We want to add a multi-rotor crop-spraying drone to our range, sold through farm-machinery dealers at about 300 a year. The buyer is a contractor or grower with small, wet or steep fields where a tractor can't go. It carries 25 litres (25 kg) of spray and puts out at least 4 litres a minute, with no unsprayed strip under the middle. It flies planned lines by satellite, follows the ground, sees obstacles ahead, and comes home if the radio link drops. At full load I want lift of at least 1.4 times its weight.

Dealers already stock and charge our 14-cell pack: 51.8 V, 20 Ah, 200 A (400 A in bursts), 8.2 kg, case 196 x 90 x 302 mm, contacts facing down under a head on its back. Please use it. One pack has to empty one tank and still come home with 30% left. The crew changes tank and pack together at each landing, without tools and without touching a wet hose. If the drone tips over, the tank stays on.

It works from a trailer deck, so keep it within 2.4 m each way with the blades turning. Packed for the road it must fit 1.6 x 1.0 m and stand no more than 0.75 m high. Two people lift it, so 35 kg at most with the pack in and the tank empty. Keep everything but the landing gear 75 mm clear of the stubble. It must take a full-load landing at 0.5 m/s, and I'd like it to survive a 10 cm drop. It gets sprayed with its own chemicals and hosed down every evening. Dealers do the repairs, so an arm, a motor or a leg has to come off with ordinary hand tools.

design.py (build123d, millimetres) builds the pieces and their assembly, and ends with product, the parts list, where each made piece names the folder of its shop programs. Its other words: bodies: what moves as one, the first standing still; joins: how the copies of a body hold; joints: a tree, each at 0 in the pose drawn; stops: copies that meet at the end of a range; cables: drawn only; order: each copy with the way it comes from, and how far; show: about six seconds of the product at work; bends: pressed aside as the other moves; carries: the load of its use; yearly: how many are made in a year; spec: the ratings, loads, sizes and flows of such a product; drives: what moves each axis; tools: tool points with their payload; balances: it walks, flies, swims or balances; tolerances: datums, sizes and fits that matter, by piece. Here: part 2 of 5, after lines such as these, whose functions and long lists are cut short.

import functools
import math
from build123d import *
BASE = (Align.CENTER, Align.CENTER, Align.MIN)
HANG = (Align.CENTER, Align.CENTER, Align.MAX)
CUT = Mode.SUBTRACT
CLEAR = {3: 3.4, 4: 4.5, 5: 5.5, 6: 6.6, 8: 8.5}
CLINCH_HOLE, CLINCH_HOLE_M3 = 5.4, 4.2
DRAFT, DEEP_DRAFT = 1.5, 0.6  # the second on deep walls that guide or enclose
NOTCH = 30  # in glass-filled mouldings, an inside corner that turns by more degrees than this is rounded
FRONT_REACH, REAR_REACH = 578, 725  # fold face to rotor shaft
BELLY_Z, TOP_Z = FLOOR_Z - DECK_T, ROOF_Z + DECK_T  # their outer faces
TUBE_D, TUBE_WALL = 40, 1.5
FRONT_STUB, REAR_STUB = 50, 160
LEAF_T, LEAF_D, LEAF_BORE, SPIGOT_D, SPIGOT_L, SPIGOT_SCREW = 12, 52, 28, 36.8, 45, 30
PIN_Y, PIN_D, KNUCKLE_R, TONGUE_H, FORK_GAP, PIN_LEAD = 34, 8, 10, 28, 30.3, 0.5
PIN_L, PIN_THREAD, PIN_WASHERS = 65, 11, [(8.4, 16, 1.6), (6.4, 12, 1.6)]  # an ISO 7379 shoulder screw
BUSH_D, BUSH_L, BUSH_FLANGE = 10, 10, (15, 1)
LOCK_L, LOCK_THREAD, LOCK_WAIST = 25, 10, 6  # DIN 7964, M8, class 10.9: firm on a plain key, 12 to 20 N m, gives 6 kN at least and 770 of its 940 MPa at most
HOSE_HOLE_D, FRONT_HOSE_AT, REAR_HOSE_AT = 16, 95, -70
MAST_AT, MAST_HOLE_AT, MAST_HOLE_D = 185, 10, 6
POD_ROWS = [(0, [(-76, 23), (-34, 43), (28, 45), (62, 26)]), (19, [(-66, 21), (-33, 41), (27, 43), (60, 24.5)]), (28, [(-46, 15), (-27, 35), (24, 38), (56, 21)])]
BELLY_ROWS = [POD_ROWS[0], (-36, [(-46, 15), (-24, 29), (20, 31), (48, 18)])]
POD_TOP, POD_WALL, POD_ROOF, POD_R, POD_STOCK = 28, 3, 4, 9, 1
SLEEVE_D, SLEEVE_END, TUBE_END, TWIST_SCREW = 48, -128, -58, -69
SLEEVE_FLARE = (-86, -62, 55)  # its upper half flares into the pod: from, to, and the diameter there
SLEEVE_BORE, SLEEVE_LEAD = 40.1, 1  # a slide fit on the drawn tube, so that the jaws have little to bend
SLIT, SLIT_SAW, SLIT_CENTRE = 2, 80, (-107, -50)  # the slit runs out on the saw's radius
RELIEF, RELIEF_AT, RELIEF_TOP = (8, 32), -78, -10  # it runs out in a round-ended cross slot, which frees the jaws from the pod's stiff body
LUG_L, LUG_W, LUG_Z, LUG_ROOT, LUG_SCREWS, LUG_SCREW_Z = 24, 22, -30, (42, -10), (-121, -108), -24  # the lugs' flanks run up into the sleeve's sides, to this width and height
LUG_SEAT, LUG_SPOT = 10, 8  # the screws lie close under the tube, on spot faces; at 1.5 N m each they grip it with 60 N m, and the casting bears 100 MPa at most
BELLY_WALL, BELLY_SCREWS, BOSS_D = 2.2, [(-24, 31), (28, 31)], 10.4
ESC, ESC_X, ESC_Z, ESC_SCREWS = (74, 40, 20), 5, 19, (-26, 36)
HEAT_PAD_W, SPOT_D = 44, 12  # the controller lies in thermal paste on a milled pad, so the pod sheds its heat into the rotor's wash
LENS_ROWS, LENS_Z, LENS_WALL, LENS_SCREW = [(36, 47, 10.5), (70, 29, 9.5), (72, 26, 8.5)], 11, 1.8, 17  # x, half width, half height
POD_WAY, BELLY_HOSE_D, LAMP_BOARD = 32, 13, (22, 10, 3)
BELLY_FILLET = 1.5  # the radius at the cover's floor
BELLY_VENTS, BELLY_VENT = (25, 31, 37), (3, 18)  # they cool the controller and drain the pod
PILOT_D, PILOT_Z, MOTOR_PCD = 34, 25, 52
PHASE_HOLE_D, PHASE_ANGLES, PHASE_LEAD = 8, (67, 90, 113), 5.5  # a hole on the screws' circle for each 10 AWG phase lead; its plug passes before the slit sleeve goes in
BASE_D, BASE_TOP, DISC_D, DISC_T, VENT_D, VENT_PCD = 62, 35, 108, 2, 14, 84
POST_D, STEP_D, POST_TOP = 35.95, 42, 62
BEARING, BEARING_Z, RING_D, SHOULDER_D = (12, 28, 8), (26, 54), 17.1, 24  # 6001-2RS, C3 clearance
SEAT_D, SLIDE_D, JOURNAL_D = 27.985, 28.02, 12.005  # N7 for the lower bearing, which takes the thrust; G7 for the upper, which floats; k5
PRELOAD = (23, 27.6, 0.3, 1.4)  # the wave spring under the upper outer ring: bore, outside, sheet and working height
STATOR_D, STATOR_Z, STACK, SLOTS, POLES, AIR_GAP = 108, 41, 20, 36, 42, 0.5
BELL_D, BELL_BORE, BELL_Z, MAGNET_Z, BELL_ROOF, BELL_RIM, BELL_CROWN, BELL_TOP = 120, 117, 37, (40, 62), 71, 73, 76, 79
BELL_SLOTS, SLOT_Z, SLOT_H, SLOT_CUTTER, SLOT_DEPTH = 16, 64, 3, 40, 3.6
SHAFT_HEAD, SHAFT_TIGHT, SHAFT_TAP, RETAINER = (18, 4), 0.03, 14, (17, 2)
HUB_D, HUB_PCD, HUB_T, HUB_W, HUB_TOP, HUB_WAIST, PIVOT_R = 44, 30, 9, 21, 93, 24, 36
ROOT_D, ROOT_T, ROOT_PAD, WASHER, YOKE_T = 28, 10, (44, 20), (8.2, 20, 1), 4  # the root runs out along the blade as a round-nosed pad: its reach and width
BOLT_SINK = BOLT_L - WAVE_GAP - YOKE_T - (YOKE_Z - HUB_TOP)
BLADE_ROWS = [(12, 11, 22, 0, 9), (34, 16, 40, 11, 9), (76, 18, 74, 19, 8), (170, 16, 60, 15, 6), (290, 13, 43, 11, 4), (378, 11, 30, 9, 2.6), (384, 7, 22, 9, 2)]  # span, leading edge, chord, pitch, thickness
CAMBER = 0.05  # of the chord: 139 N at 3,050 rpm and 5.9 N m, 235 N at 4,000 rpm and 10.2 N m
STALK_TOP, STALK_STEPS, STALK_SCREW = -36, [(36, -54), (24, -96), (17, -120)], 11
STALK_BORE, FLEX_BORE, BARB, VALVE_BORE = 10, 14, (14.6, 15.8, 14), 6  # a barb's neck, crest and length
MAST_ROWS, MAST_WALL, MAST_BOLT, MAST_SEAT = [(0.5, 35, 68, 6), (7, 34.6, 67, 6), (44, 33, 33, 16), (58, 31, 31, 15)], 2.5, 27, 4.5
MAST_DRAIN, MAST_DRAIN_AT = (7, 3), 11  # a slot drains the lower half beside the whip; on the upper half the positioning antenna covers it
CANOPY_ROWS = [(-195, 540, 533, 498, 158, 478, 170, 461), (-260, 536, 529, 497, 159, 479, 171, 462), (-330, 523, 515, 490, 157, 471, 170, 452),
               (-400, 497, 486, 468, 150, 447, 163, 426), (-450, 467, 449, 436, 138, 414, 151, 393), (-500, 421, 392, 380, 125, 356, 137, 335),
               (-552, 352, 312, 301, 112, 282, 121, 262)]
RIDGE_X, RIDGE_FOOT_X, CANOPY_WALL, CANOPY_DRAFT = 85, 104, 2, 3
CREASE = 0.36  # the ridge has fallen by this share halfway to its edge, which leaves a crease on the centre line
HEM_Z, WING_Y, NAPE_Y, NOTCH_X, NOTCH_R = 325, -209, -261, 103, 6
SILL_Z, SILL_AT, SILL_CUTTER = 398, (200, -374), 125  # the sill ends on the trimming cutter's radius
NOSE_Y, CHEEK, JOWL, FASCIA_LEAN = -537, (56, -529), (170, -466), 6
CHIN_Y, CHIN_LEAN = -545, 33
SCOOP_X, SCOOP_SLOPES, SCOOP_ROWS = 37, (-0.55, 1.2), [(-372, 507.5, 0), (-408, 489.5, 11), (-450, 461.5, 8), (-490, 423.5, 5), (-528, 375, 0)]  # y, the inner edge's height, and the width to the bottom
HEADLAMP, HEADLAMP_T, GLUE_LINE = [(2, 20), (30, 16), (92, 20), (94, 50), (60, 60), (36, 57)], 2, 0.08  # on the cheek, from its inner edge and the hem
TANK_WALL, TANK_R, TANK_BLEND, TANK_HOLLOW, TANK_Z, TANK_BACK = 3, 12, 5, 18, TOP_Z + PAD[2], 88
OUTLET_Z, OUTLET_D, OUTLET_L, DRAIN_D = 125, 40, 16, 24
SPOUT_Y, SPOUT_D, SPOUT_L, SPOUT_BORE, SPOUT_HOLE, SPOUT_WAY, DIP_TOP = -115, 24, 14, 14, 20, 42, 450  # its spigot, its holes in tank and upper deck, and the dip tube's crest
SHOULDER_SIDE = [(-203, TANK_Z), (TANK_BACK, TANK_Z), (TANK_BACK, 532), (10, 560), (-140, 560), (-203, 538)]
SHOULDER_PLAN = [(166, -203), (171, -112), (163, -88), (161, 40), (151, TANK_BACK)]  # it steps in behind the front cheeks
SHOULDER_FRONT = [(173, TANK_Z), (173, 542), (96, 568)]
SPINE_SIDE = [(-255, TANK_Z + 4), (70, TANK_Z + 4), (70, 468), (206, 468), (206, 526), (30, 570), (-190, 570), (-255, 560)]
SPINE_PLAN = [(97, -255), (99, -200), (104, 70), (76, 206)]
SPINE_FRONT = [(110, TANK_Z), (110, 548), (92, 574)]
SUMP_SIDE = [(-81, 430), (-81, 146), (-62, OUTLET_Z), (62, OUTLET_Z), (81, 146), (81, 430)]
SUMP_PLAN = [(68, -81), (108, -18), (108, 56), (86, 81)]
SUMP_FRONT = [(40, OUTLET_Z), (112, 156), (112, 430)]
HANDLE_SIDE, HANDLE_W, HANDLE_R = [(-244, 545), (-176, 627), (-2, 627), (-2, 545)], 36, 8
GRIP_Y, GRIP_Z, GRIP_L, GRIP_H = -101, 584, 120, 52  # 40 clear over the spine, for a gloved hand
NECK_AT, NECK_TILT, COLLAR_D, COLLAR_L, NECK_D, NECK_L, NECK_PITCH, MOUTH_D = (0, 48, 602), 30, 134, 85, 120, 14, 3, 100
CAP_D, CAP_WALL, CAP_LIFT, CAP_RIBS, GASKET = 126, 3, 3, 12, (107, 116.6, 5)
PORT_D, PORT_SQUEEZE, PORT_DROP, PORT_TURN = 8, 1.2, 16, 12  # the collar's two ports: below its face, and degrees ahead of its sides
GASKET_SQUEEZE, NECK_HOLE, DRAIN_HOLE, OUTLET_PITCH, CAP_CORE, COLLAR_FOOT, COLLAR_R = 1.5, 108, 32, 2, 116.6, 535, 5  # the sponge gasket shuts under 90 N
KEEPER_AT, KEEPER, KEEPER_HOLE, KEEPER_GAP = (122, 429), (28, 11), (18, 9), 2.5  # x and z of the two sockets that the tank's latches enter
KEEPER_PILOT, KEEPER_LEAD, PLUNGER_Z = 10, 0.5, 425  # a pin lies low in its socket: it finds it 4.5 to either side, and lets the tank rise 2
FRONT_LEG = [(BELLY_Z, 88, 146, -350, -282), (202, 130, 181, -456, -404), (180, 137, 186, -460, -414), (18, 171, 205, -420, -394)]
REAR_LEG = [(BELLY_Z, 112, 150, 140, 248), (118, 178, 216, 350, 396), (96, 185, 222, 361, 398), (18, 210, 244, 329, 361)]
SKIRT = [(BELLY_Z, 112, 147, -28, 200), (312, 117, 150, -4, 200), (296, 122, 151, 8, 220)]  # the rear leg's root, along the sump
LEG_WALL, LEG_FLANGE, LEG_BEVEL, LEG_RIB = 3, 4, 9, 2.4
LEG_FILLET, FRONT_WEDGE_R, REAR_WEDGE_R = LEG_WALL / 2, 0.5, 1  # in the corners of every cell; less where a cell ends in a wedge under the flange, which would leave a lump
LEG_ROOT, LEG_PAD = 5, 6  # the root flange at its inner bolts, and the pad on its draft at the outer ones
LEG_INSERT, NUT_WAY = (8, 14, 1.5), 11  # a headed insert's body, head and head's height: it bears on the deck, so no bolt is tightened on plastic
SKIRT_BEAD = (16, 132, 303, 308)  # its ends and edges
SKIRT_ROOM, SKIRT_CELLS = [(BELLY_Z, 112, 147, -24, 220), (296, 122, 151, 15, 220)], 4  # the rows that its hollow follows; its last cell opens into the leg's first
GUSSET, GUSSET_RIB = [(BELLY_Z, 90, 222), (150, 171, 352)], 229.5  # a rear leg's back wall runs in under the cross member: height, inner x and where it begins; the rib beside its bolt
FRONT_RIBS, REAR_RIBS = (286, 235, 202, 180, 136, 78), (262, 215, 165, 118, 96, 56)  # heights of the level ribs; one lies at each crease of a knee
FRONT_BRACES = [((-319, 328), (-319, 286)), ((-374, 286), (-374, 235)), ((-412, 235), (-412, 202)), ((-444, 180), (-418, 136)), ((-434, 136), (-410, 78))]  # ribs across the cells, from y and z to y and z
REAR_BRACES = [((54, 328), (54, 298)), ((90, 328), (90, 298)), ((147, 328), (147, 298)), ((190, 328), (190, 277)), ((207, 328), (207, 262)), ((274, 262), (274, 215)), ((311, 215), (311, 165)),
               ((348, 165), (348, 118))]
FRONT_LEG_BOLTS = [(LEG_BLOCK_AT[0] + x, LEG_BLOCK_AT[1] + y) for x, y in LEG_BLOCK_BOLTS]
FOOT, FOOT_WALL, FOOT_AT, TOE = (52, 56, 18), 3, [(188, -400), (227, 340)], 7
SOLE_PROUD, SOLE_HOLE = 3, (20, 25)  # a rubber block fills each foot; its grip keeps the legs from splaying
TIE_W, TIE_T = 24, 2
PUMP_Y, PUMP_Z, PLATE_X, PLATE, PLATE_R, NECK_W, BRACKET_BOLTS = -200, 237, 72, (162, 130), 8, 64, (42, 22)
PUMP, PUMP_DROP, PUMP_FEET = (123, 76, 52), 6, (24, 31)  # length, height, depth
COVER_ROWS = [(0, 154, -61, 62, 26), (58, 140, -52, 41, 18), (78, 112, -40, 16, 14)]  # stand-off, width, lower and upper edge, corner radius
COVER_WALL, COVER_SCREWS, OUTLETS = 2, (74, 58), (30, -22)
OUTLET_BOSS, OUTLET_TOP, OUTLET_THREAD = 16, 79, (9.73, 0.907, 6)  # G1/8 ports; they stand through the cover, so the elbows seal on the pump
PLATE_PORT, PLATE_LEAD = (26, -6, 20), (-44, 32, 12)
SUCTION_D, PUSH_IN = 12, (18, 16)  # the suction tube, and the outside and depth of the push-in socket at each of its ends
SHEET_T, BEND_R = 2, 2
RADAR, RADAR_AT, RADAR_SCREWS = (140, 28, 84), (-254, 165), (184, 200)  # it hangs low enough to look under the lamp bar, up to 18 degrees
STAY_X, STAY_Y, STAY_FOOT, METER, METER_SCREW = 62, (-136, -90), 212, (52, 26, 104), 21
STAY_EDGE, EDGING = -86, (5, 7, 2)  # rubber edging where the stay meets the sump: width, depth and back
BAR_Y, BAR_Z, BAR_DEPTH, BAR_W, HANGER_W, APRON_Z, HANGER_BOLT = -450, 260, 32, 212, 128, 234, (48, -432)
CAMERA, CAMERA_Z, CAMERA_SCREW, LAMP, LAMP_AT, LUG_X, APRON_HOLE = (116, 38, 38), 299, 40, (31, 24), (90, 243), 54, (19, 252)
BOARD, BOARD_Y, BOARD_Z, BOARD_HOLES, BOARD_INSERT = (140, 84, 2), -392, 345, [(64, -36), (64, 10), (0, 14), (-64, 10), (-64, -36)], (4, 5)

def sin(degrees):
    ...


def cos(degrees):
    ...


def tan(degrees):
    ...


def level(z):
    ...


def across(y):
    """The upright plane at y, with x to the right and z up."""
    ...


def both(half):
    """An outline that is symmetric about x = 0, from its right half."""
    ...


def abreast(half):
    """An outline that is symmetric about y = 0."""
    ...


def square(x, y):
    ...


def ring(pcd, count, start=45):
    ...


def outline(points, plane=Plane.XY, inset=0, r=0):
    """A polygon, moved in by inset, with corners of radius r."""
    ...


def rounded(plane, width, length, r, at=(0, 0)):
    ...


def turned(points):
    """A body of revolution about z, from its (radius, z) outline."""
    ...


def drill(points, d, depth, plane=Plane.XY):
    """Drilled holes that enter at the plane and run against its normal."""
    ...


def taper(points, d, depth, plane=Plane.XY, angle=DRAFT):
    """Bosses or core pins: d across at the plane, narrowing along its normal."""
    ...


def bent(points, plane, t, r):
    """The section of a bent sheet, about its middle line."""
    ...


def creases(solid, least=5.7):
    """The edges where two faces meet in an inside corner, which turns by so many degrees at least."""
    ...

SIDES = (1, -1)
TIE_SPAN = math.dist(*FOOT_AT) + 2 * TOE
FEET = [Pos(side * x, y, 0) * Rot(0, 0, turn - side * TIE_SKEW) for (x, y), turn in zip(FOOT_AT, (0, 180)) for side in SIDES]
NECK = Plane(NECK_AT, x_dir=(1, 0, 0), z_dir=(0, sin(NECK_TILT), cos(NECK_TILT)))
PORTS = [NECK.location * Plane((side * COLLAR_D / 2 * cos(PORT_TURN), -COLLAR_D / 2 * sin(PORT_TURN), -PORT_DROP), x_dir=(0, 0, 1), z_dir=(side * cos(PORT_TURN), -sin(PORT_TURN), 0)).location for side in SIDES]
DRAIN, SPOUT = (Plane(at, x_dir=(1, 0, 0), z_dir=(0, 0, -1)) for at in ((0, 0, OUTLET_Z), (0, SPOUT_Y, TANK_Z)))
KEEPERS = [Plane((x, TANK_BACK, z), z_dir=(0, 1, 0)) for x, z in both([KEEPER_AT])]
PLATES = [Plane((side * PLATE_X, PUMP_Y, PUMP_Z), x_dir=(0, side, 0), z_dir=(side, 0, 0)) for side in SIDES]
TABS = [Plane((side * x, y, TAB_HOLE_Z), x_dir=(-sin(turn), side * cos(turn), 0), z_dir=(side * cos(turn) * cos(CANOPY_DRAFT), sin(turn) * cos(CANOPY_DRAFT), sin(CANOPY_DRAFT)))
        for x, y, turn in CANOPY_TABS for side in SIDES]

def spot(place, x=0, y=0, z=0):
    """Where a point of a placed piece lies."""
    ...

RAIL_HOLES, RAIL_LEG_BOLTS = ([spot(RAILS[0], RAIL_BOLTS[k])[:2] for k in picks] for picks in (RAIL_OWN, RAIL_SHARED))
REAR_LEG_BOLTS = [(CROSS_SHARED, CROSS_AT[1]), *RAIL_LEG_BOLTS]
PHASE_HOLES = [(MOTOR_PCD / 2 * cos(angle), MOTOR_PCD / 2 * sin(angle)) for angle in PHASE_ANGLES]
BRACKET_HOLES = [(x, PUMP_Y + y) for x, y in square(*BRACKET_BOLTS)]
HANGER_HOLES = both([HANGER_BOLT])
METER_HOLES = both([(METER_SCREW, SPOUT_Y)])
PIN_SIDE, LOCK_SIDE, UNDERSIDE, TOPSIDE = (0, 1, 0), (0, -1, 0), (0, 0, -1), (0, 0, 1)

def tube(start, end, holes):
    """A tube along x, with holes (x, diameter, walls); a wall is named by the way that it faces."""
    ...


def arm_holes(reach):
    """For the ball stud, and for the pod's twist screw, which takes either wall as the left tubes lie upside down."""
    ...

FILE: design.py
TUBES = {"Front arm": (LEAF_T, FRONT_REACH + TUBE_END, [*arm_holes(FRONT_REACH), (FRONT_HOSE_AT, HOSE_HOLE_D, [PIN_SIDE])]),
         "Rear arm": (LEAF_T, REAR_REACH + TUBE_END, [*arm_holes(REAR_REACH), (MAST_AT + MAST_HOLE_AT, MAST_HOLE_D, [PIN_SIDE, LOCK_SIDE])]),
         "Front stub": (-LEAF_T - FRONT_STUB, -LEAF_T, []),
         "Rear stub": (-LEAF_T - REAR_STUB, -LEAF_T, [(-LEAF_T - SPIGOT_SCREW, CLEAR[4], [PIN_SIDE]), (REAR_HOSE_AT, HOSE_HOLE_D, [LOCK_SIDE])])}


def make_front_arm():
    return tube(*TUBES["Front arm"])


def make_rear_arm():
    return tube(*TUBES["Rear arm"])


def make_front_stub():
    return tube(*TUBES["Front stub"])


def make_rear_stub():
    return tube(*TUBES["Rear stub"])


def mast_body(inset):
    rows = [(z, length - 2 * inset, width - (2.2 if z < 40 else 2) * inset, r - inset) for z, length, width, r in MAST_ROWS]
    sections = [rounded(level(z - inset * (k == len(rows) - 1)), *size) for k, (z, *size) in enumerate(rows)]
    with BuildPart() as part:
        loft(sections, ruled=True)
    return part.part


def mast_drain():
    with BuildPart() as part:
        with BuildSketch(level(MAST_ROWS[-1][0])):
            with Locations((0, MAST_DRAIN_AT)):
                SlotOverall(*MAST_DRAIN)
        extrude(amount=-MAST_WALL - 1, taper=-DRAFT)
    return part.part


def make_antenna_clamp():
    """Half of the clamp: one pocket takes a screw's head, the other holds the nut of the other half's screw."""
    outside, inside, foot, top = mast_body(0), mast_body(MAST_WALL), MAST_ROWS[0][0], MAST_ROWS[-1][0]
    bolts = [(0, MAST_BOLT), (0, -MAST_BOLT)]
    bosses = Pos(0, 0, foot + 40) * Rot(180, 0, 0) * taper(bolts, 13.8, 41, angle=1)
    with BuildPart() as room:
        add(inside)
        fillet(room.faces().sort_by(Axis.Z)[-1].edges(), MAST_WALL / 2)
        add(bosses, mode=CUT)
    with BuildPart() as part:
        add(outside)
        add(room.part, mode=CUT)
        fillet(creases(part.part, NOTCH), MAST_WALL / 2)
        with BuildSketch(level(MAST_SEAT)):
            with Locations(bolts[0]):
                Circle(4)
            with Locations(bolts[1]):
                RegularPolygon(3.6, 6, major_radius=False)
        extrude(amount=40, taper=-1, mode=CUT)
        add(drill(bolts, CLEAR[4], MAST_SEAT, level(MAST_SEAT)), mode=CUT)
        add(drill([(0, 0)], 12.5, MAST_WALL + 1, level(top)), mode=CUT)
        add(mast_drain(), mode=CUT)
        Cylinder(TUBE_D / 2, 60, rotation=(0, 90, 0), mode=CUT)
    return part.part


# ---------------------------------------------------------------- pods, motors and propellers

def hull(rows, inset=0, ends=(0, 0)):
    """A pod's body through its rows; ends moves the first and the last row."""
    shifts = [ends[0], *[0] * (len(rows) - 2), ends[1]]
    sections = [outline(abreast(half), level(z + shift), inset, POD_R - inset) for (z, half), shift in zip(rows, shifts)]
    with BuildPart() as part:
        loft(sections, ruled=True)
    return part.part


def along_tube(start, end, d, d_end=None):
    with BuildPart() as part:
        with Locations(Plane.YZ.offset(start)):
            Cone(d / 2, d_end / 2, end - start, align=BASE) if d_end else Cylinder(d / 2, end - start, align=BASE)
    return part.part


POD_BULKHEAD = Plane((TUBE_END + 4, 0, 0), z_dir=(cos(2), 0, -sin(2)))


@functools.cache
def pod_casting(stock=0):
    """The pod before machining: a shell that is open below, the sleeve and the clamp's two lugs."""
    outside, room = hull(POD_ROWS), hull(POD_ROWS, POD_WALL, (0, -POD_ROOF))
    pendant = lambda points, d, z: Pos(0, 0, POD_TOP) * Rot(180, 0, 0) * taper(points, d + 2 * (POD_TOP - z) * tan(2), POD_TOP - z, angle=2)
    bosses = [pendant(abreast(BELLY_SCREWS), 7, 0), extrude(rounded(level(ESC_Z - stock), ESC[0], HEAT_PAD_W, 5, (ESC_X, 0)), POD_TOP - ESC_Z, taper=-3)]
    room, sleeve = room.split(POD_BULKHEAD, Keep.TOP), along_tube(SLEEVE_END, TUBE_END + 8, SLEEVE_D).split(POD_BULKHEAD, Keep.BOTTOM)
    lugs = [rounded(level(z), LUG_L + 2 * (z - LUG_Z) * tan(2), width, 3, (sum(LUG_SCREWS) / 2, 0)) for width, z in (LUG_ROOT, (LUG_W, LUG_Z))]
    start, end, flared = SLEEVE_FLARE
    blend = (along_tube(start, end, SLEEVE_D, flared) + along_tube(end, POD_ROWS[-1][1][0][0] + 4, flared)).split(Plane.XY)
    with BuildPart() as part:
        add([outside, blend])
        if stock:
            extrude(outside.faces().sort_by(Axis.Z)[-1], stock, taper=20)
        add(room.cut(*bosses), mode=CUT)
        add(sleeve)
        loft(lugs)
    return part.part


def make_pod():
    casting = pod_casting()
    with BuildPart() as part:
        add(casting)
        add(along_tube(SLEEVE_END, TUBE_END, SLEEVE_BORE), mode=CUT)
        add(along_tube(SLEEVE_END, SLEEVE_END + SLEEVE_LEAD, SLEEVE_BORE + 2 * SLEEVE_LEAD, SLEEVE_BORE), mode=CUT)
        add(along_tube(TUBE_END, TUBE_END + 16, POD_WAY), mode=CUT)
        with BuildSketch(Plane.XZ):
            SlotCenterPoint((SLEEVE_END, SLIT_CENTRE[1]), SLIT_CENTRE, SLIT_SAW)
        extrude(amount=SLIT / 2, both=True, mode=CUT)
        with BuildSketch(level(RELIEF_TOP)):
            with Locations((RELIEF_AT, 0)):
                SlotOverall(*RELIEF[::-1], rotation=90)
        extrude(amount=LUG_Z - RELIEF_TOP, mode=CUT)
        for points, d in (([(0, 0)], PILOT_D), (ring(MOTOR_PCD, 4), CLEAR[4]), (PHASE_HOLES, PHASE_HOLE_D)):
            add(drill(points, d, POD_TOP - ESC_Z, level(POD_TOP)), mode=CUT)
        add(drill(ring(MOTOR_PCD, 4) + PHASE_HOLES, SPOT_D, POD_TOP - POD_ROOF - ESC_Z, level(POD_TOP - POD_ROOF)), mode=CUT)
        add(drill([(x, LUG_SCREW_Z) for x in LUG_SCREWS], LUG_SPOT, LUG_W, across(-LUG_SEAT - LUG_W)), mode=CUT)
        for hole in POD_HOLES:
            add(drill([(0, 0)], hole["d"], hole["depth"], Plane(hole["at"], z_dir=-Vector(hole["along"]))), mode=CUT)
    return part.part


POD_NOSE = POD_ROWS[0][1][-1][0]
POD_HOLES = [*(dict(at=(x, y, 0), along=(0, 0, 1), d=3, depth=10, tap=True) for x, y in abreast(BELLY_SCREWS)),
             *(dict(at=(x, 0, ESC_Z), along=(0, 0, 1), d=3, depth=7, tap=True) for x in ESC_SCREWS),
             *(dict(at=(POD_NOSE, y, LENS_Z), along=(-1, 0, 0), d=3, depth=7, tap=True) for y in (LENS_SCREW, -LENS_SCREW)),
             dict(at=(POD_NOSE, 0, LENS_Z), along=(-1, 0, 0), d=4, depth=7, tap=False),
             dict(at=(TWIST_SCREW, 0, -SLEEVE_D / 2), along=(0, 0, 1), d=4, depth=7, tap=True),
             *(dict(at=(x, -LUG_SEAT, LUG_SCREW_Z), along=(0, 1, 0), d=CLEAR[4], depth=LUG_SEAT + SLIT / 2, tap=False) for x in LUG_SCREWS),
             *(dict(at=(x, -LUG_SEAT, LUG_SCREW_Z), along=(0, 1, 0), d=4, depth=LUG_SEAT + LUG_W - 2, tap=True) for x in LUG_SCREWS)]


def belly_openings():
    """The hose's way into the stalk, and the vents."""
    with BuildPart() as part:
        with BuildSketch(level(STALK_TOP)):
            Circle(BELLY_HOSE_D / 2)
            with Locations(*both([(x, 0) for x in BELLY_VENTS])):
                SlotOverall(*BELLY_VENT[::-1], rotation=90)
        extrude(amount=4)
    return part.part


def make_pod_cover():
    """The pod's belly, which carries the stalk; its screws sit in cored pockets."""
    outside, inside = hull(BELLY_ROWS), hull(BELLY_ROWS, BELLY_WALL * 1.1, (0, BELLY_WALL + 0.6))
    screws, down = abreast(BELLY_SCREWS), Pos(0, 0, STALK_TOP)
    with BuildPart() as room:
        add(inside)
        fillet(room.faces().sort_by(Axis.Z)[0].edges(), BELLY_FILLET)
        add(down * taper(screws, BOSS_D + 1.4, -STALK_TOP, angle=1), mode=CUT)
    with BuildPart() as part:
        add(outside)
        add(room.part, mode=CUT)
        fillet(creases(part.part, NOTCH), BELLY_WALL / 2)
        add(down * taper(screws, BOSS_D - 2.8, -STALK_TOP - 3, angle=1), mode=CUT)
        add(drill(screws, CLEAR[3], 4), mode=CUT)
        add(drill(abreast([(0, STALK_SCREW)]), CLEAR[4], 4, level(STALK_TOP + 4)), mode=CUT)
        add(belly_openings(), mode=CUT)
        add(along_tube(SLEEVE_END, TUBE_END + 6, SLEEVE_D + 0.6), mode=CUT)
    return part.part


def lens_body(inset):
    rows = [(x - inset * (k > 0), half - inset * 1.1, high - inset) for k, (x, half, high) in enumerate(LENS_ROWS)]
    sections = [rounded(Plane.YZ.offset(x), 2 * half, 2 * high, 3 - inset, (0, LENS_Z)) for x, half, high in rows]
    with BuildPart() as part:
        loft(sections, ruled=True)
    return part.part


def lens_holes():
    return taper(both([(LENS_SCREW, LENS_Z)]), CLEAR[3] + 0.4, 14, Plane.YZ.offset(LENS_ROWS[-1][0] - 14), 0.8)


def make_pod_lens():
    """A cap over the pod's nose, with two posts that stand on it."""
    outside, inside, pod, tip = lens_body(0), lens_body(LENS_WALL), hull(POD_ROWS), LENS_ROWS[-1][0]
    screws = both([(LENS_SCREW, LENS_Z)])
    with BuildPart() as part:
        add(outside)
        add(inside - taper([(-y, z) for y, z in screws], 7.4, 14, Plane((tip, 0, 0), x_dir=(0, -1, 0), z_dir=(-1, 0, 0)), 1), mode=CUT)
        add(pod, mode=CUT)
        add(lens_holes(), mode=CUT)
    return part.part


MOTOR_BASE_OUTSIDE = [(PILOT_D / 2 - 0.55, PILOT_Z), (PILOT_D / 2 - 0.05, PILOT_Z + 0.5), (PILOT_D / 2 - 0.05, POD_TOP), (BASE_D / 2, POD_TOP), (BASE_D / 2 + 2, BASE_TOP - DISC_T), (DISC_D / 2, BASE_TOP - DISC_T),
                      (DISC_D / 2, BASE_TOP), (STEP_D / 2, BASE_TOP), (STEP_D / 2, STATOR_Z), (POST_D / 2, STATOR_Z), (POST_D / 2, POST_TOP - 0.5), (POST_D / 2 - 0.5, POST_TOP)]
PRELOAD_Z = BEARING_Z[1] - PRELOAD[3]
MOTOR_BASE_BORE = [(SLIDE_D / 2 + 0.4, POST_TOP), (SLIDE_D / 2, POST_TOP - 0.4), (SLIDE_D / 2, PRELOAD_Z), (SHOULDER_D / 2, PRELOAD_Z), (SHOULDER_D / 2, BEARING_Z[0] + BEARING[2]),
                   (SEAT_D / 2, BEARING_Z[0] + BEARING[2]), (SEAT_D / 2, PILOT_Z + 0.4), (SEAT_D / 2 + 0.4, PILOT_Z)]


def make_motor_base():
    with BuildPart() as part:
        add(turned(MOTOR_BASE_OUTSIDE + MOTOR_BASE_BORE))
        for points, d in ((ring(MOTOR_PCD, 4), 4), (PHASE_HOLES, PHASE_HOLE_D), (ring(VENT_PCD, 10, 0), VENT_D)):
            add(drill(points, d, BASE_TOP - POD_TOP, level(BASE_TOP)), mode=CUT)
    return part.part


BELL_OUTSIDE = [(BELL_D / 2, BELL_Z), (BELL_D / 2, BELL_RIM - 0.8), (BELL_D / 2 - 0.8, BELL_RIM), (HUB_D / 2, BELL_CROWN), (HUB_D / 2, BELL_TOP)]
BELL_INSIDE = [(BELL_BORE / 2 - 1, BELL_ROOF), (BELL_BORE / 2 - 1, MAGNET_Z[1]), (BELL_BORE / 2, MAGNET_Z[1]), (BELL_BORE / 2, BELL_Z + 0.4), (BELL_BORE / 2 + 0.4, BELL_Z)]
SLOT_PCD = BELL_D + SLOT_CUTTER - 2 * SLOT_DEPTH


def make_bell():
    with BuildPart() as part:
        add(turned([*BELL_OUTSIDE, (BEARING[0] / 2, BELL_TOP), (BEARING[0] / 2, BELL_ROOF), *BELL_INSIDE]))
        with BuildSketch(level(SLOT_Z)):  # cooling slots
            with PolarLocations(SLOT_PCD / 2, BELL_SLOTS):
                Circle(SLOT_CUTTER / 2)
        extrude(amount=SLOT_H, mode=CUT)
        add(drill(ring(HUB_PCD, 4), 4, BELL_TOP - BELL_ROOF, level(BELL_TOP)), mode=CUT)
    return part.part


SHAFT_FOOT = BEARING_Z[0] + 0.8
SHAFT_OUTSIDE = [(JOURNAL_D / 2 - 0.5, SHAFT_FOOT), (JOURNAL_D / 2, SHAFT_FOOT + 0.5), (JOURNAL_D / 2, BELL_ROOF - 0.5), ((BEARING[0] + SHAFT_TIGHT) / 2, BELL_ROOF - 0.5), ((BEARING[0] + SHAFT_TIGHT) / 2, BELL_TOP),
                 (SHAFT_HEAD[0] / 2 - 0.025, BELL_TOP), (SHAFT_HEAD[0] / 2 - 0.025, BELL_TOP + SHAFT_HEAD[1] - 0.5), (SHAFT_HEAD[0] / 2 - 0.525, BELL_TOP + SHAFT_HEAD[1])]


def make_shaft():
    """Pressed through the bell from above; its head centres the hub and takes the thrust."""
    return turned([*SHAFT_OUTSIDE, (0, BELL_TOP + SHAFT_HEAD[1]), (0, SHAFT_FOOT + SHAFT_TAP), (2.5, SHAFT_FOOT + SHAFT_TAP), (2.5, SHAFT_FOOT)])


def hub_plan(boss_d):
    with BuildSketch() as sketch:
        Circle(boss_d / 2)
        SlotCenterToCenter(2 * PIVOT_R, HUB_W)
        fillet([v for v in sketch.vertices() if abs(v.X) < boss_d / 2], 6.5)
    return sketch.sketch

def make_hub():
    plan = Pos(0, 0, BELL_TOP) * hub_plan(HUB_D)
    with BuildPart() as part:
        extrude(plan, HUB_TOP - BELL_TOP)
        with Locations((0, 0, BELL_TOP + HUB_T)):
            Box(2 * HUB_WAIST, 2 * HUB_D, HUB_TOP, align=BASE, mode=CUT)
        for points, d in (([(0, 0)], SHAFT_HEAD[0]), (ring(HUB_PCD, 4), CLEAR[4]), (both([(PIVOT_R, 0)]), 6)):
            add(drill(points, d, HUB_TOP - BELL_TOP, level(HUB_TOP)), mode=CUT)
        add(drill(both([(PIVOT_R, 0)]), PIN_D, BOLT_SINK, level(HUB_TOP)), mode=CUT)  # the bolts' shoulders take the blades' pull, not their threads
    return part.part


def make_yoke():
    """The skeleton plate that ties the two blade bolts together; its holes are bored, so that it shares their load."""
    plan = hub_plan(28)
    with BuildPart() as part:
        with BuildSketch():
            add(plan)
            Circle(5, mode=CUT)
            with Locations(*both([(PIVOT_R, 0)])):
                Circle(PIN_D / 2, mode=CUT)
            with Locations(*both([(PIVOT_R / 2, 0)])):
                RectangleRounded(17, HUB_W - 8, 4, mode=CUT)
        extrude(amount=YOKE_T)
    return part.part


def aerofoil(span, lead, chord, pitch, thick, hand):
    """A cambered section; the leading edge stays level and the trailing edge drops with the pitch."""
    def point(u, v):
        return (span, hand * (lead - u * chord * cos(pitch) - v * thick * sin(pitch)), 2.5 * min(pitch / 7, 1) - u * chord * sin(pitch) + v * thick * cos(pitch))
    lift = CAMBER * chord / thick * (pitch > 0)
    with BuildLine() as line:
        Spline(*(point(u, v) for u, v in ((1, 0.06), (0.7, 0.33 + 0.8 * lift), (0.3, 0.5 + lift), (0.07, 0.32 + 0.3 * lift), (0, 0), (0.07, 0.3 * lift - 0.28), (0.3, lift - 0.5), (0.7, 0.8 * lift - 0.3), (1, -0.06))))
        Line(point(1, -0.06), point(1, 0.06))
    return Face(Wire(line.edges()))


def make_blade(hand):
    sections = [aerofoil(*row, hand) for row in BLADE_ROWS]
    with BuildPart() as part:
        loft(sections, ruled=True)
        Cylinder(ROOT_D / 2, ROOT_T)
        with BuildSketch():
            with Locations(((ROOT_PAD[0] - ROOT_PAD[1] / 2) / 2, 0)):
                SlotOverall(ROOT_PAD[0] + ROOT_PAD[1] / 2, ROOT_PAD[1])
        extrude(amount=ROOT_T / 2, both=True)
        Cylinder(4.05, ROOT_T, mode=CUT)
    return part.part


(STALK_D, FLEX_TOP), (FLEX_D, FLEX_END), (STEM_D, STALK_END) = STALK_STEPS
STALK_TAP = 12


def barb(z, way):
    """The outline of a hose barb that starts at the height z, from its root to its tip."""
    neck, crest, length = BARB
    return [(d / 2, z + way * along) for d, along in ((neck, 0), (neck, length - 6), (crest, length - 6), (crest, length - 5), (FLEX_BORE - 1, length))]


STALK_OUTSIDE = [(STALK_D / 2, STALK_TOP), (STALK_D / 2, FLEX_TOP + 6), (FLEX_D / 2, FLEX_TOP), *barb(FLEX_TOP, -1)]


def make_stalk():
    """The stalk's root. It carries a rubber section that bends aside under a knock; the hose runs inside both."""
    with BuildPart() as part:
        add(turned([(STALK_BORE / 2, STALK_TOP), *STALK_OUTSIDE, (STALK_BORE / 2, STALK_OUTSIDE[-1][1])]))
        add(drill(abreast([(0, STALK_SCREW)]), 4, STALK_TAP, level(STALK_TOP)), mode=CUT)
    return part.part


# ---------------------------------------------------------------- landing gear

def flat_faced(body):
    """A lofted body whose faces are all flat, with planes for its faces."""
    return Solid(Shell([Face(Wire.make_polygon([edge @ 0 for edge in face.outer_wire().order_edges()])) for face in body.faces()]))


def leg_loft(rows, inset, past=6):
    """A channel through the rows, with bevelled outer edges; it runs on past its open inner side."""
    sections = []
    for k, (z, inner, outer, front, rear) in enumerate(rows):
        a, b = rows[max(k - 1, 0)], rows[min(k + 1, len(rows) - 1)]
        wall = [inset * min(math.hypot(1, (a[i] - b[i]) / (a[0] - b[0])), 1.45) for i in (2, 3, 4)]
        x0, x1, y0, y1 = inner - (6 if k else past), outer - wall[0], front + wall[1], rear - wall[2]
        bevel = min(LEG_BEVEL, (rear - front) / 4) - inset / 2
        lean = (x1 - bevel - x0) * tan(DRAFT)
        sections.append(outline([(x0, y0), (x1 - bevel, y0 + lean), (x1, y0 + lean + bevel), (x1, y1 - lean - bevel), (x1 - bevel, y1 - lean), (x0, y1)], level(z)))
    with BuildPart() as part:
        loft(sections, ruled=True)
    return flat_faced(part.part)


def leg_side(rows, gusset=None):
    """All that lies outside a leg's rim; a gusset moves the rim inward, behind a ramp."""
    rim = [(rows[0][1], 400), (rows[0][1], BELLY_Z - LEG_FLANGE), *((inner, z) for z, inner, *_ in rows[1:]), (rows[-1][1], -40)]
    with BuildPart() as part:
        extrude(outline([*rim, (320, -40), (320, 400)], Plane.XZ), 600, both=True)
        if gusset:
            (top, *root), low = gusset
            ramp = [outline([(x, y), (x + 40, y - 40), (x + 40, y + 120), (x, y + 120)], level(z)) for z, x, y in ((400, *root), (top - LEG_FLANGE, *root), low)]
            add(flat_faced(loft(ramp, ruled=True, mode=Mode.PRIVATE)))
    return part.part


def shelf(x, low, high, slopes, start=-70):
    """A level web of a leg, between the heights low and high at x; slopes gives the draft of its faces, and start its inner end from x."""
    section = outline([*((x + u, low - u * tan(slopes[0])) for u in (start, 60)), *((x + u, high + u * tan(slopes[1])) for u in (60, start))], Plane.XZ)
    with BuildPart() as part:
        extrude(section, 600, both=True)
    return part.part


def toe_bolts(k):
    return [spot(FEET[k], 0, -TOE)[:2]]


def brace(start, end, x):
    """A rib between two points of a leg's side view; it thins from the wall at x toward the open side."""
    (ay, az), (by, bz) = start, end
    plane = Plane((x, ay, az), x_dir=(1, 0, 0), z_dir=(0, by - ay, bz - az))
    with BuildPart() as part:
        extrude(outline(abreast([(-100, LEG_RIB / 2 - 100 * tan(0.6)), (50, LEG_RIB / 2 + 50 * tan(0.6))]), plane), math.dist(start, end))
    return part.part


def rounded_cells(cells, wedge_r):
    """The pockets between a leg's ribs, from the wedge under its flange on, with all corners rounded but those of their open side."""
    pockets = []
    for cell in cells:
        with BuildPart() as part:
            add(cell)
            mouth = min(part.faces(), key=lambda face: face.normal_at().X)
            fillet(part.edges() - mouth.edges(), LEG_FILLET if pockets else wedge_r)
        pockets.append(part.part)
    return pockets


def leg(rows, ribs, braces, bolts, toe, wedge_r, skirt=None, nuts=(), gusset=None):
    past = 6 + (rows[0][1] - gusset[0][1] if gusset else 0)
    outside, room = leg_loft(rows, 0, past), leg_loft(rows, LEG_WALL, past)
    outer_at = lambda z: next(b[2] + (a[2] - b[2]) * (z - b[0]) / (a[0] - b[0]) for a, b in zip(rows, rows[1:]) if z >= b[0])
    webs = [shelf(outer_at(z), z - LEG_RIB / 2, z + LEG_RIB / 2, (0.6, 0.6), -100) for z in ribs] + [brace(a, b, outer_at((a[1] + b[1]) / 2)) for a, b in braces]
    flanges = [shelf(bolts[0][0], BELLY_Z - LEG_ROOT, BELLY_Z + 9, (0.6, 0)), shelf(rows[-1][2], FOOT[2] - 9, FOOT[2] + LEG_FLANGE, (0, 0.6))]
    (pad_x, pad_y), pad_w = bolts[1], LEG_INSERT[1] + 1
    pad = shelf(pad_x, BELLY_Z - LEG_PAD, BELLY_Z - 1, (0.6, 0), -70 if gusset else -9)
    if gusset:  # the pad spans the cells of all outer bolts
        webs.append(brace((GUSSET_RIB, BELLY_Z), (GUSSET_RIB, ribs[0]), pad_x))
        flanges.append(pad.split(across(GUSSET_RIB), Keep.TOP))
    cells = rounded_cells(room.cut(*webs, *flanges).solids().sort_by(Axis.Y, reverse=not skirt), wedge_r)
    if not gusset:  # the pad is a strip under the one outer bolt
        strip = pad.split(across(pad_y + pad_w / 2), Keep.TOP).split(across(pad_y - pad_w / 2), Keep.BOTTOM)
        cells = [cell - strip for cell in cells]
    if skirt:  # ahead of its first rib the flange carries no bolt, and is as thin as the wall
        front, rear, low, high = SKIRT_BEAD
        outside += leg_loft(skirt, 0) - shelf(skirt[-1][2], skirt[-1][0] - 20, skirt[-1][0] + 1, (0, 0.8))
        outside += extrude(outline([(front, high), (rear, high), (rear, low), (front + 5, low)], Plane.YZ.offset(skirt[-1][2] - 2)), 3, taper=20)
        walls = [shelf(skirt[-1][2], skirt[-1][0] - 20, skirt[-1][0] + 1 + LEG_WALL, (0, 0.8)), shelf(bolts[0][0], BELLY_Z - LEG_WALL, BELLY_Z + 9, (0.6, 0)), pad.split(across(braces[0][0][0]), Keep.BOTTOM)]
        cells += rounded_cells(leg_loft(SKIRT_ROOM, LEG_WALL).cut(*webs, *walls).solids().sort_by(Axis.Y)[:SKIRT_CELLS], wedge_r)
    side = leg_side(rows, gusset)
    with BuildPart() as part:
        add(outside)
        add(side, mode=Mode.INTERSECT)
        add(cells, mode=CUT)
        add(root_holes(bolts, nuts), mode=CUT)
        add(drill(toe, CLEAR[5], LEG_FLANGE + 0.2, level(FOOT[2] + LEG_FLANGE + 0.2)), mode=CUT)
    return part.part


def root_holes(bolts, nuts):
    """Seats for the inserts, and room for the nuts of the frame's own bolts."""
    return [drill(points, d, LEG_PAD + 1.5, level(BELLY_Z + 1)) for points, d in ((bolts, LEG_INSERT[0]), (nuts, NUT_WAY)) if points]


@functools.cache
def make_front_right_leg():
    return leg(FRONT_LEG, FRONT_RIBS, FRONT_BRACES, FRONT_LEG_BOLTS, toe_bolts(0), FRONT_WEDGE_R)


@functools.cache
def make_rear_right_leg():
    return leg(REAR_LEG, REAR_RIBS, REAR_BRACES, REAR_LEG_BOLTS, toe_bolts(2), REAR_WEDGE_R, SKIRT, RAIL_HOLES, GUSSET)


def make_front_left_leg():
    return mirror(make_front_right_leg(), Plane.YZ)


def make_rear_left_leg():
    return mirror(make_rear_right_leg(), Plane.YZ)


FOOT_ROOF = FOOT[2] - LEG_FLANGE
SOLE = (*(size - 2 * FOOT_WALL - 0.6 for size in FOOT[:2]), FOOT_ROOF - TIE_T)


def foot_notch(length):
    section = outline(both([(TIE_W / 2 + 1.5, SOLE_PROUD), (TIE_W / 2 + 0.5, FOOT_ROOF)]), Plane.XZ)
    with BuildPart() as part:
        extrude(section, length, dir=(0, 1, 0))
    return part.part


def make_foot():
    """An open box over the tie's end and the sole; the tie comes in through a notch."""
    width, length, height = FOOT
    with BuildPart() as part:
        extrude(rounded(level(SOLE_PROUD), width, length, 5), height - SOLE_PROUD, taper=DRAFT)
        fillet(part.faces().sort_by(Axis.Z)[-1].edges(), 2.5)
        extrude(rounded(level(SOLE_PROUD), width - 2 * FOOT_WALL, length - 2 * FOOT_WALL, 2.5), FOOT_ROOF - SOLE_PROUD, taper=DRAFT, mode=CUT)
        fillet(creases(part.part, NOTCH), FOOT_WALL / 2)
        add(foot_notch(length), mode=CUT)
        add(drill([(0, -TOE)], CLEAR[5], LEG_FLANGE, level(height)), mode=CUT)
    return part.part


def make_sole():
    """The key reaches the foot's screw through its window."""
    with BuildPart() as part:
        with BuildSketch():
            RectangleRounded(*SOLE[:2], 3)
            RectangleRounded(*SOLE_HOLE, 5, mode=CUT)
        extrude(amount=SOLE[2])
    return part.part


def make_leg_insert(length):
    """It hangs from z = 0; its head clears the flange's draft."""
    (body, head, height), seat = LEG_INSERT, -length - 0.04
    return turned([(2.5, 0), (body / 2 - 0.3, 0), (body / 2, -0.3), (body / 2, seat), (head / 2, seat), (head / 2, -length - height), (2.5, -length - height)])


def make_skid_tie():
    with BuildPart() as part:
        with BuildSketch():
            RectangleRounded(TIE_W, TIE_SPAN + 20, 4)
            with Locations(*abreast([(0, TIE_SPAN / 2)])):
                Circle(CLEAR[5] / 2, mode=CUT)
        extrude(amount=TIE_T)
    return part.part


# ---------------------------------------------------------------- brackets and pump covers

def channel(half_width, bottom, y0, y1):
    """An open channel under the lower deck, along y."""
    x, z = half_width - SHEET_T / 2, BELLY_Z - SHEET_T / 2
    with BuildPart() as part:
        extrude(bent([(-x, bottom), (-x, z), (x, z), (x, bottom)], across(y0), SHEET_T, BEND_R), y1 - y0, dir=(0, 1, 0))
    return part.part


PUMP_HOLES = [(x, y - PUMP_DROP) for x, y in square(*PUMP_FEET)]


def make_pump_bracket():
    web = channel(PLATE_X, PUMP_Z + PLATE[1] / 2, PUMP_Y - NECK_W / 2, PUMP_Y + NECK_W / 2)
    with BuildPart() as part:
        add(web)
        for side, plate in zip(SIDES, PLATES):
            radar = [(side * (RADAR_AT[0] - PUMP_Y), z - PUMP_Z) for z in RADAR_SCREWS]
            with BuildSketch(plate):
                RectangleRounded(*PLATE, PLATE_R)
                for holes, d in ((PUMP_HOLES, CLEAR[4]), (square(*COVER_SCREWS), CLINCH_HOLE_M3), (radar, CLEAR[3]), ([PLATE_PORT[:2]], PLATE_PORT[2]), ([PLATE_LEAD[:2]], PLATE_LEAD[2])):
                    with Locations(*holes):
                        Circle(d / 2, mode=CUT)
            extrude(amount=-SHEET_T)
        add(drill(BRACKET_HOLES, CLEAR[4], SHEET_T, level(BELLY_Z)), mode=CUT)
    return part.part


def cover_body(inset):
    sections = [rounded(level(h - inset * (k == len(COVER_ROWS) - 1)), width - 2.2 * inset, top - low - 2.2 * inset, r - inset, (0, (top + low) / 2)) for k, (h, width, low, top, r) in enumerate(COVER_ROWS)]
    with BuildPart() as part:
        loft(sections, ruled=True)
        fillet(part.faces().sort_by(Axis.Z)[-1].edges(), 6 - inset)
    return part.part


def make_pump_cover():
    outside, inside = cover_body(0), cover_body(COVER_WALL)
    with BuildPart() as part:
        add(outside)
        extrude(rounded(Plane.XY, *PLATE, PLATE_R), COVER_WALL + 0.5)
        add(inside, mode=CUT)
        add(drill(square(*COVER_SCREWS), CLEAR[3], 3, level(COVER_WALL + 0.5)), mode=CUT)
        add(drill(both([OUTLETS]), OUTLET_BOSS + 2, COVER_WALL + 1, level(COVER_ROWS[-1][0])), mode=CUT)
    return part.part


def make_sump_stay():
    """Two lattice cheeks that steady the sump and flank the flow meter."""
    front, rear = STAY_Y
    top, edge = BELLY_Z - 8, STAY_EDGE
    web = channel(STAY_X, top, front, rear)
    cheek = [(front, top), (rear, top), (edge, top - 8), (edge, STAY_FOOT), (edge - 10, STAY_FOOT)]
    slope = lambda z: front + (edge - 10 - front) * (top - z) / (top - STAY_FOOT) + 8
    lights = [outline([(slope(high), high), (edge - 8, high), (edge - 8, low), (slope(low), low)], r=2) for high, low in ((306, 290), (284, 268), (262, 250))]
    with BuildPart() as part:
        add(web)
        for side in SIDES:
            with BuildSketch(Plane.YZ.offset(side * STAY_X)):
                add(outline(cheek))
                add(lights, mode=CUT)
            extrude(amount=-side * SHEET_T)
        for points, d in ((METER_HOLES, CLEAR[4]), ([(0, SPOUT_Y)], SUCTION_D + 1)):
            add(drill(points, d, SHEET_T, level(BELLY_Z)), mode=CUT)
    return part.part


def make_stay_edging():
    """A channel on an upright edge at y = 0, which it covers toward -y."""
    width, depth, back = EDGING
    with BuildPart() as part:
        with BuildSketch():
            with Locations((0, back - depth / 2)):
                RectangleRounded(width, depth, 1.2)
            Rectangle(SHEET_T, depth, align=(Align.CENTER, Align.MAX), mode=CUT)
        extrude(amount=BELLY_Z - 16 - STAY_FOOT)
    return part.part


def make_lamp_bar():
    """A stepped hanger for the camera, with a bar and an apron for the two lamps."""
    t, front = SHEET_T / 2, BAR_Y - BAR_DEPTH
    hanger = bent([(HANGER_BOLT[1] + 10, BELLY_Z - t), (BAR_Y + t, BELLY_Z - t), (BAR_Y + t, BAR_Z + t), (BAR_Y - 6, BAR_Z + t)], Plane.YZ, SHEET_T, BEND_R)
    bar = bent([(BAR_Y - 6, BAR_Z + t), (front + t, BAR_Z + t), (front + t, APRON_Z)], Plane.YZ, SHEET_T, BEND_R)
    with BuildPart() as part:
        extrude(hanger, HANGER_W / 2, both=True)
        extrude(bar, BAR_W / 2, both=True)
        with BuildSketch(across(front)):
            with Locations(*both([(LUG_X, APRON_Z - 2)])):
                RectangleRounded(22, 22, 3)
        extrude(amount=-SHEET_T)
        with BuildSketch(across(front)):  # strap slots
            with Locations(*both([(LUG_X, APRON_Z - 4), (LUG_X, APRON_Z + 13)])):
                RectangleRounded(13, 8, 2)
            with Locations(*both([LAMP_AT])):
                Circle(CLEAR[5] / 2)
            with Locations(*both([APRON_HOLE])):
                Circle(CLEAR[4] / 2)
        extrude(amount=-SHEET_T, mode=CUT)
        add(drill(both([(CAMERA_SCREW, CAMERA_Z)]), CLEAR[4], SHEET_T, across(BAR_Y)), mode=CUT)
        add(drill(HANGER_HOLES, CLEAR[4], SHEET_T, level(BELLY_Z)), mode=CUT)
    return part.part


# ---------------------------------------------------------------- canopy

def canopy_section(k, inset):
    """The outline across the canopy at row k; the inside lies square to the slope of the skin."""
    before, row, after = CANOPY_ROWS[max(k - 1, 0)], CANOPY_ROWS[k], CANOPY_ROWS[min(k + 1, len(CANOPY_ROWS) - 1)]
    y, crown, edge, foot, shoulder_x, shoulder, side_x, side = row
    slope = math.atan2(before[3] - after[3], before[0] - after[0])
    floor = 220
    belly = ((RIDGE_FOOT_X + shoulder_x) / 2 + 1, (foot + shoulder) / 2 + 2)
    half = [(side_x + (side - floor) * tan(CANOPY_DRAFT), floor), (side_x, side), (shoulder_x, shoulder), belly, (RIDGE_FOOT_X, foot), (RIDGE_X, edge), (RIDGE_X / 2, crown - (crown - edge) * CREASE)]
    points = [Vector(x, z) for x, z in (*half, (0, crown), *((-x, z) for x, z in reversed(half)))]
    inner = []
    for a, b, c in zip([points[0] * 2 - points[1], *points], points, [*points[1:], points[-1] * 2 - points[-2]]):
        m, n = (Vector(-way.Y, way.X).normalized() for way in (b - a, c - b))
        move = (m + n) / (1 + m.dot(n)) * inset
        inner.append(Vector(b.X + move.X, y, b.Y + move.Y / math.cos(slope)))
    inner[0].Z = inner[-1].Z = floor - inset
    with BuildLine() as line:
        for start in (0, 12):
            Polyline(*inner[start:start + 3])
        for start in (2, 5, 7, 10):
            ThreePointArc(*inner[start:start + 3])
        Line(*inner[4:6])
        Line(*inner[9:11])
        Line(inner[-1], inner[0])
    return Face(Wire(line.edges()))


def fascia(nose_y, lean, inset, jowl):
    """The plan of the nose as a leaning prism: a round middle and a flat cheek for each headlamp."""
    def plan(z):
        back = inset / math.cos(math.radians(lean)) + (z - HEM_Z) * tan(lean)
        shift = nose_y - NOSE_Y
        with BuildSketch(level(z)) as sketch:
            with BuildLine():
                far = (CHEEK[0] + 3 * (jowl[0] - CHEEK[0]), CHEEK[1] + shift + back * 1.1 + 3 * (jowl[1] - CHEEK[1]))
                near = (CHEEK[0], CHEEK[1] + shift + back * 1.1)
                ThreePointArc((-near[0], near[1]), (0, nose_y + back), near)
                Polyline(near, far, (far[0], 100), (-far[0], 100), (-far[0], far[1]), (-near[0], near[1]))
            make_face()
        return sketch.sketch
    with BuildPart() as part:
        loft([plan(HEM_Z - 40), plan(HEM_Z + 230)], ruled=True)
    return part.part


def scoop(side, inset):
    """A V-shaped groove with a straight inner edge; it is widest near its top and runs out to a point at both ends."""
    cuts, (inner, outer) = [], SCOOP_SLOPES
    for k, (y, z, width) in enumerate(SCOOP_ROWS):
        before, after = SCOOP_ROWS[max(k - 1, 0)], SCOOP_ROWS[min(k + 1, len(SCOOP_ROWS) - 1)]
        drops = [inset * math.hypot(1, slope, (before[1] - after[1]) / (before[0] - after[0])) for slope in SCOOP_SLOPES]
        shift = (drops[0] - drops[1]) / (inner - outer)
        x, z = SCOOP_X + width + shift, z + inner * width + outer * shift - drops[1]
        cuts.append(outline([(side * x, z), (side * (x + 14), z + 14 * outer), (side * (x - 24), z + 14 * outer), (side * (x - 24), z - 24 * inner)], across(y)))
    with BuildPart() as part:
        loft(cuts[:2])
        loft(cuts[1:])
    return part.part


@functools.cache
def canopy_body(inset):
    sections = [canopy_section(k, inset) for k in range(len(CANOPY_ROWS))]
    nose = fascia(NOSE_Y, FASCIA_LEAN, inset, JOWL) + fascia(CHIN_Y, CHIN_LEAN, inset, JOWL)
    scoops = [scoop(side, inset) for side in SIDES]
    with BuildPart() as part:
        loft(sections)
        add(nose, mode=Mode.INTERSECT)
        add(scoops, mode=CUT)
    return part.part


def make_canopy():
    outside, inside = canopy_body(0), canopy_body(CANOPY_WALL)
    with BuildPart() as part:
        add(outside)
        add(inside, mode=CUT)
        with Locations((0, WING_Y, HEM_Z)):
            Box(500, 500, 300, align=(Align.CENTER, Align.MAX, Align.MIN), mode=Mode.INTERSECT)
        with BuildSketch(level(SILL_Z)):  # sills over the front arms
            for x, y in both([SILL_AT]):
                SlotCenterPoint((x, WING_Y), (x, y), SILL_CUTTER)
        extrude(amount=HEM_Z - SILL_Z - 1, mode=CUT)
        with BuildSketch(level(SILL_Z)):  # notch for the tank's nose
            with Locations((0, NAPE_Y + 50)):
                RectangleRounded(2 * NOTCH_X, 100, NOTCH_R)
        extrude(amount=200, mode=CUT)
        for seat in TABS:
            add(drill([(0, 0)], CLEAR[4] + 0.5, 6, seat.offset(4)), mode=CUT)
    return part.part


def cheek(side):
    """The flat face under a headlamp: x runs outward along the hem from the cheek's inner edge."""
    along = Vector(side * (JOWL[0] - CHEEK[0]), JOWL[1] - CHEEK[1], 0).normalized()
    normal = along.cross(Vector(0, 1.1 * tan(FASCIA_LEAN), 1)).normalized()
    return Plane((side * CHEEK[0], CHEEK[1], HEM_Z), x_dir=along, z_dir=normal)


def make_headlamp():
    with BuildPart() as part:
        extrude(outline(HEADLAMP, r=3), HEADLAMP_T)
    return part.part


# ---------------------------------------------------------------- tank

def tank_block(side, plan, front, inset):
    """One rounded block of the tank, from its three outlines."""
    profiles = outline(side, Plane.YZ, TANK_R), outline(both(plan), inset=TANK_R), outline(both(front), Plane.XZ, TANK_R)
    with BuildPart() as part:
        extrude(profiles[0], 200, both=True)
        extrude(profiles[1], 700, mode=Mode.INTERSECT)
        extrude(profiles[2], 300, both=True, mode=Mode.INTERSECT)
        if steps := creases(part.part):
            fillet(steps, TANK_R + TANK_HOLLOW)
        offset(amount=TANK_R - inset, kind=Kind.ARC)
    return part.part


def tank_handle(inset):
    profile = outline(HANDLE_SIDE, inset=inset)
    with BuildPart() as part:
        with BuildSketch(Plane.YZ) as sketch:
            add(profile)
            fillet(sketch.vertices().sort_by(Axis.Y)[-2:].sort_by(Axis.X)[0], 40 - inset)
            with Locations((GRIP_Y, GRIP_Z)):
                SlotOverall(GRIP_L + 2 * inset, GRIP_H + 2 * inset, mode=CUT)
        extrude(amount=HANDLE_W / 2 - inset, both=True)
        fillet([e for f in part.faces().filter_by(Axis.X) for e in f.edges() if e.center().Z > HANDLE_SIDE[0][1] + 5 and e.center().Y < HANDLE_SIDE[-1][0] - 5], HANDLE_R - inset)
    return part.part


@functools.cache
def tank_body(inset):
    blocks = [tank_block(*rows, inset) for rows in ((SHOULDER_SIDE, SHOULDER_PLAN, SHOULDER_FRONT), (SPINE_SIDE, SPINE_PLAN, SPINE_FRONT), (SUMP_SIDE, SUMP_PLAN, SUMP_FRONT))]
    handle = tank_handle(inset)
    with BuildPart() as collar:
        with Locations(NECK.offset(-inset)):
            Cylinder(COLLAR_D / 2 - inset, COLLAR_L, align=HANG)
        fillet(collar.edges().filter_by(GeomType.CIRCLE).sort_by(Axis.Z)[-1], COLLAR_R - inset)
        split(bisect_by=level(COLLAR_FOOT))
    with BuildPart() as part:
        add([*blocks, handle, collar.part])
        fillet(creases(part.part), TANK_BLEND + inset)
    return part.part


TANK_HOLES = [(NECK, NECK_HOLE), (DRAIN, DRAIN_HOLE), (SPOUT, SPOUT_HOLE), *((Plane(seat), PORT_D) for seat in PORTS), *((seat, KEEPER_PILOT) for seat in KEEPERS)]


def make_tank():
    outside, inside = tank_body(0), tank_body(TANK_WALL)
    with BuildPart() as part:
        add(outside)
        add(inside, mode=CUT)
        for seat, d in TANK_HOLES:
            add(drill([(0, 0)], d, TANK_WALL + 1, seat), mode=CUT)
    return part.part


FITTINGS = {"Filler neck": (NECK_D, NECK_PITCH, NECK_L, NECK_HOLE - 0.1, MOUTH_D), "Drain spigot": (OUTLET_D, OUTLET_PITCH, OUTLET_L, DRAIN_HOLE - 0.1, DRAIN_D),
            "Outlet spigot": (SPOUT_D, OUTLET_PITCH, SPOUT_L, SPOUT_HOLE - 0.1, SPOUT_BORE)}


def fitting(d, pitch, length, pilot, bore):
    """A threaded ring that is spin-welded into the tank's wall, which lies under z = 0."""
    return turned([(bore / 2, -TANK_WALL), (pilot / 2 - 0.5, -TANK_WALL), (pilot / 2, 0.5 - TANK_WALL), (pilot / 2, 0), (d / 2, 0), (d / 2, length - 0.6 * pitch), (d / 2 - 0.6 * pitch, length), (bore / 2, length)])


def make_filler_neck():
    return fitting(*FITTINGS["Filler neck"])


def make_drain_spigot():
    return fitting(*FITTINGS["Drain spigot"])


def make_outlet_spigot():
    return fitting(*FITTINGS["Outlet spigot"])


CAP_TOP = NECK_L + GASKET[2] - GASKET_SQUEEZE + CAP_WALL


def make_filler_cap(threaded=True):
    """It stands on the neck's origin; the ribs give the hand a grip."""
    height = CAP_TOP - CAP_LIFT
    with BuildPart() as part:
        add(taper([(0, 0)], CAP_D, height, level(CAP_LIFT), 0.6))
        fillet(part.edges().sort_by(Axis.Z)[-1], 2)
        add(taper(ring(CAP_D - 2.4, CAP_RIBS, 0), 4, height - 3, level(CAP_LIFT), 1))
        add(taper([(0, 0)], CAP_CORE, height - CAP_WALL, level(CAP_LIFT), 0.55), mode=CUT)
        if threaded:
            add(drill([(0, 0)], NECK_D, NECK_L, level(NECK_L)), mode=CUT)
    return part.part


def make_keeper():
    """A blind socket that is spin-welded onto the tank's back, which lies under z = 0; its pilot finds a jig-drilled hole."""
    (d, height), (bore, depth), pilot = KEEPER, KEEPER_HOLE, (KEEPER_PILOT - 0.1) / 2
    return turned([(0, -TANK_WALL), (pilot - 0.5, -TANK_WALL), (pilot, 0.5 - TANK_WALL), (pilot, 0), (d / 2, 0), (d / 2, height - 2), (d / 2 - 2, height),
                   (bore / 2 + KEEPER_LEAD, height), (bore / 2, height - KEEPER_LEAD), (bore / 2, height - depth), (0, height - depth)])


def make_cap_gasket():
    return make_ring(*GASKET)


# ---------------------------------------------------------------- standard parts and bought units

def make_ring(bore, d, height):
    with BuildPart() as part:
        Cylinder(d / 2, height, align=BASE)
        Cylinder(bore / 2, height, align=BASE, mode=CUT)
    return part.part


def hexagon(flats, height, z=0):
    with BuildPart() as part:
        with BuildSketch(level(z)):
            RegularPolygon(flats / 2, 6, major_radius=False)
        extrude(amount=height)
    return part.part


@functools.cache
def make_cap_screw(d, length):
    head, key = {3: (5.5, 2.5), 4: (7, 3), 5: (8.5, 4)}[d]
    with BuildPart() as part:
        add(turned([(0, d), (head / 2 - 0.3, d), (head / 2, d - 0.3), (head / 2, 0), (d / 2, 0), (d / 2, 0.4 - length), (d / 2 - 0.4, -length), (0, -length)]))
        add(hexagon(key, d, 0.45 * d), mode=CUT)
    return part.part

@functools.cache
def make_button_screw(d, length):
    r, height, key = 0.95 * d, 0.55 * d, {3: 2, 4: 2.5, 5: 3}[d]
    with BuildPart() as part:
        add(turned([(0, height), (0.42 * d, height), (0.78 * d, 0.55 * height), (r, 0.15 * height), (r, 0), (d / 2, 0), (d / 2, 0.4 - length), (d / 2 - 0.4, -length), (0, -length)]))
        add(hexagon(key, d, 0.4 * height), mode=CUT)
    return part.part


@functools.cache
def make_lock_nut(d):
    flats, metal, height = {4: (7, 3.2, 5), 5: (8, 4.7, 6.2), 6: (10, 5.2, 7)}[d]
    with BuildPart() as part:
        add(hexagon(flats, metal))
        Cylinder(0.46 * flats, height, align=BASE)
        Cylinder(d / 2, height, align=BASE, mode=CUT)
    return part.part


def make_tapped_hexagon(d, flats, height):
    with BuildPart() as part:
        add(hexagon(flats, height))
        Cylinder(d / 2, height, align=BASE, mode=CUT)
    return part.part


@functools.cache
def make_clinch_nut(d):
    shank, body, height = {3: (CLINCH_HOLE_M3, 6.3, 1.5), 4: (CLINCH_HOLE, 7.9, 2)}[d]
    return turned([(d / 2, -0.9), (shank / 2, -0.9), (shank / 2, 0), (body / 2, 0), (body / 2, height), (d / 2, height)])


def make_heat_insert():
    return turned([(1.5, 0), (BOARD_INSERT[0] / 2, 0), (BOARD_INSERT[0] / 2, -BOARD_INSERT[1]), (1.5, -BOARD_INSERT[1])])


def make_shoulder_screw(length, lead=0.1):
    """ISO 7379, 8 across, standing on its shoulder."""
    r = (PIN_D - 0.03) / 2
    with BuildPart() as part:
        add(turned([(0, -PIN_THREAD), (3, -PIN_THREAD), (3, 0), (r - lead, 0), (r, lead), (r, length), (6.5, length), (6.5, length + 5), (6, length + 5.5), (0, length + 5.5)]))
        add(hexagon(4, 4, length + 2.2), mode=CUT)
    return part.part


def make_lock_screw():
    r, waist, start = 4, LOCK_WAIST / 2, LOCK_THREAD - LOCK_L
    with BuildPart() as part:
        add(turned([(0, 8), (6, 8), (6.5, 7.5), (6.5, 0), (waist, 0), (waist, start + 1), (r, start), (r, 0.6 - LOCK_L), (r - 0.6, -LOCK_L), (0, -LOCK_L)]))
        add(hexagon(6, 5, 3.6), mode=CUT)
    return part.part


def make_bush():
    (flange, t), bore = BUSH_FLANGE, PIN_D / 2 + 0.015
    return turned([(bore, t - PIN_LEAD), (bore + PIN_LEAD, t), (flange / 2 - PIN_LEAD, t), (flange / 2, t - PIN_LEAD), (flange / 2, 0), (BUSH_D / 2, 0), (BUSH_D / 2, t - BUSH_L), (bore, t - BUSH_L)])
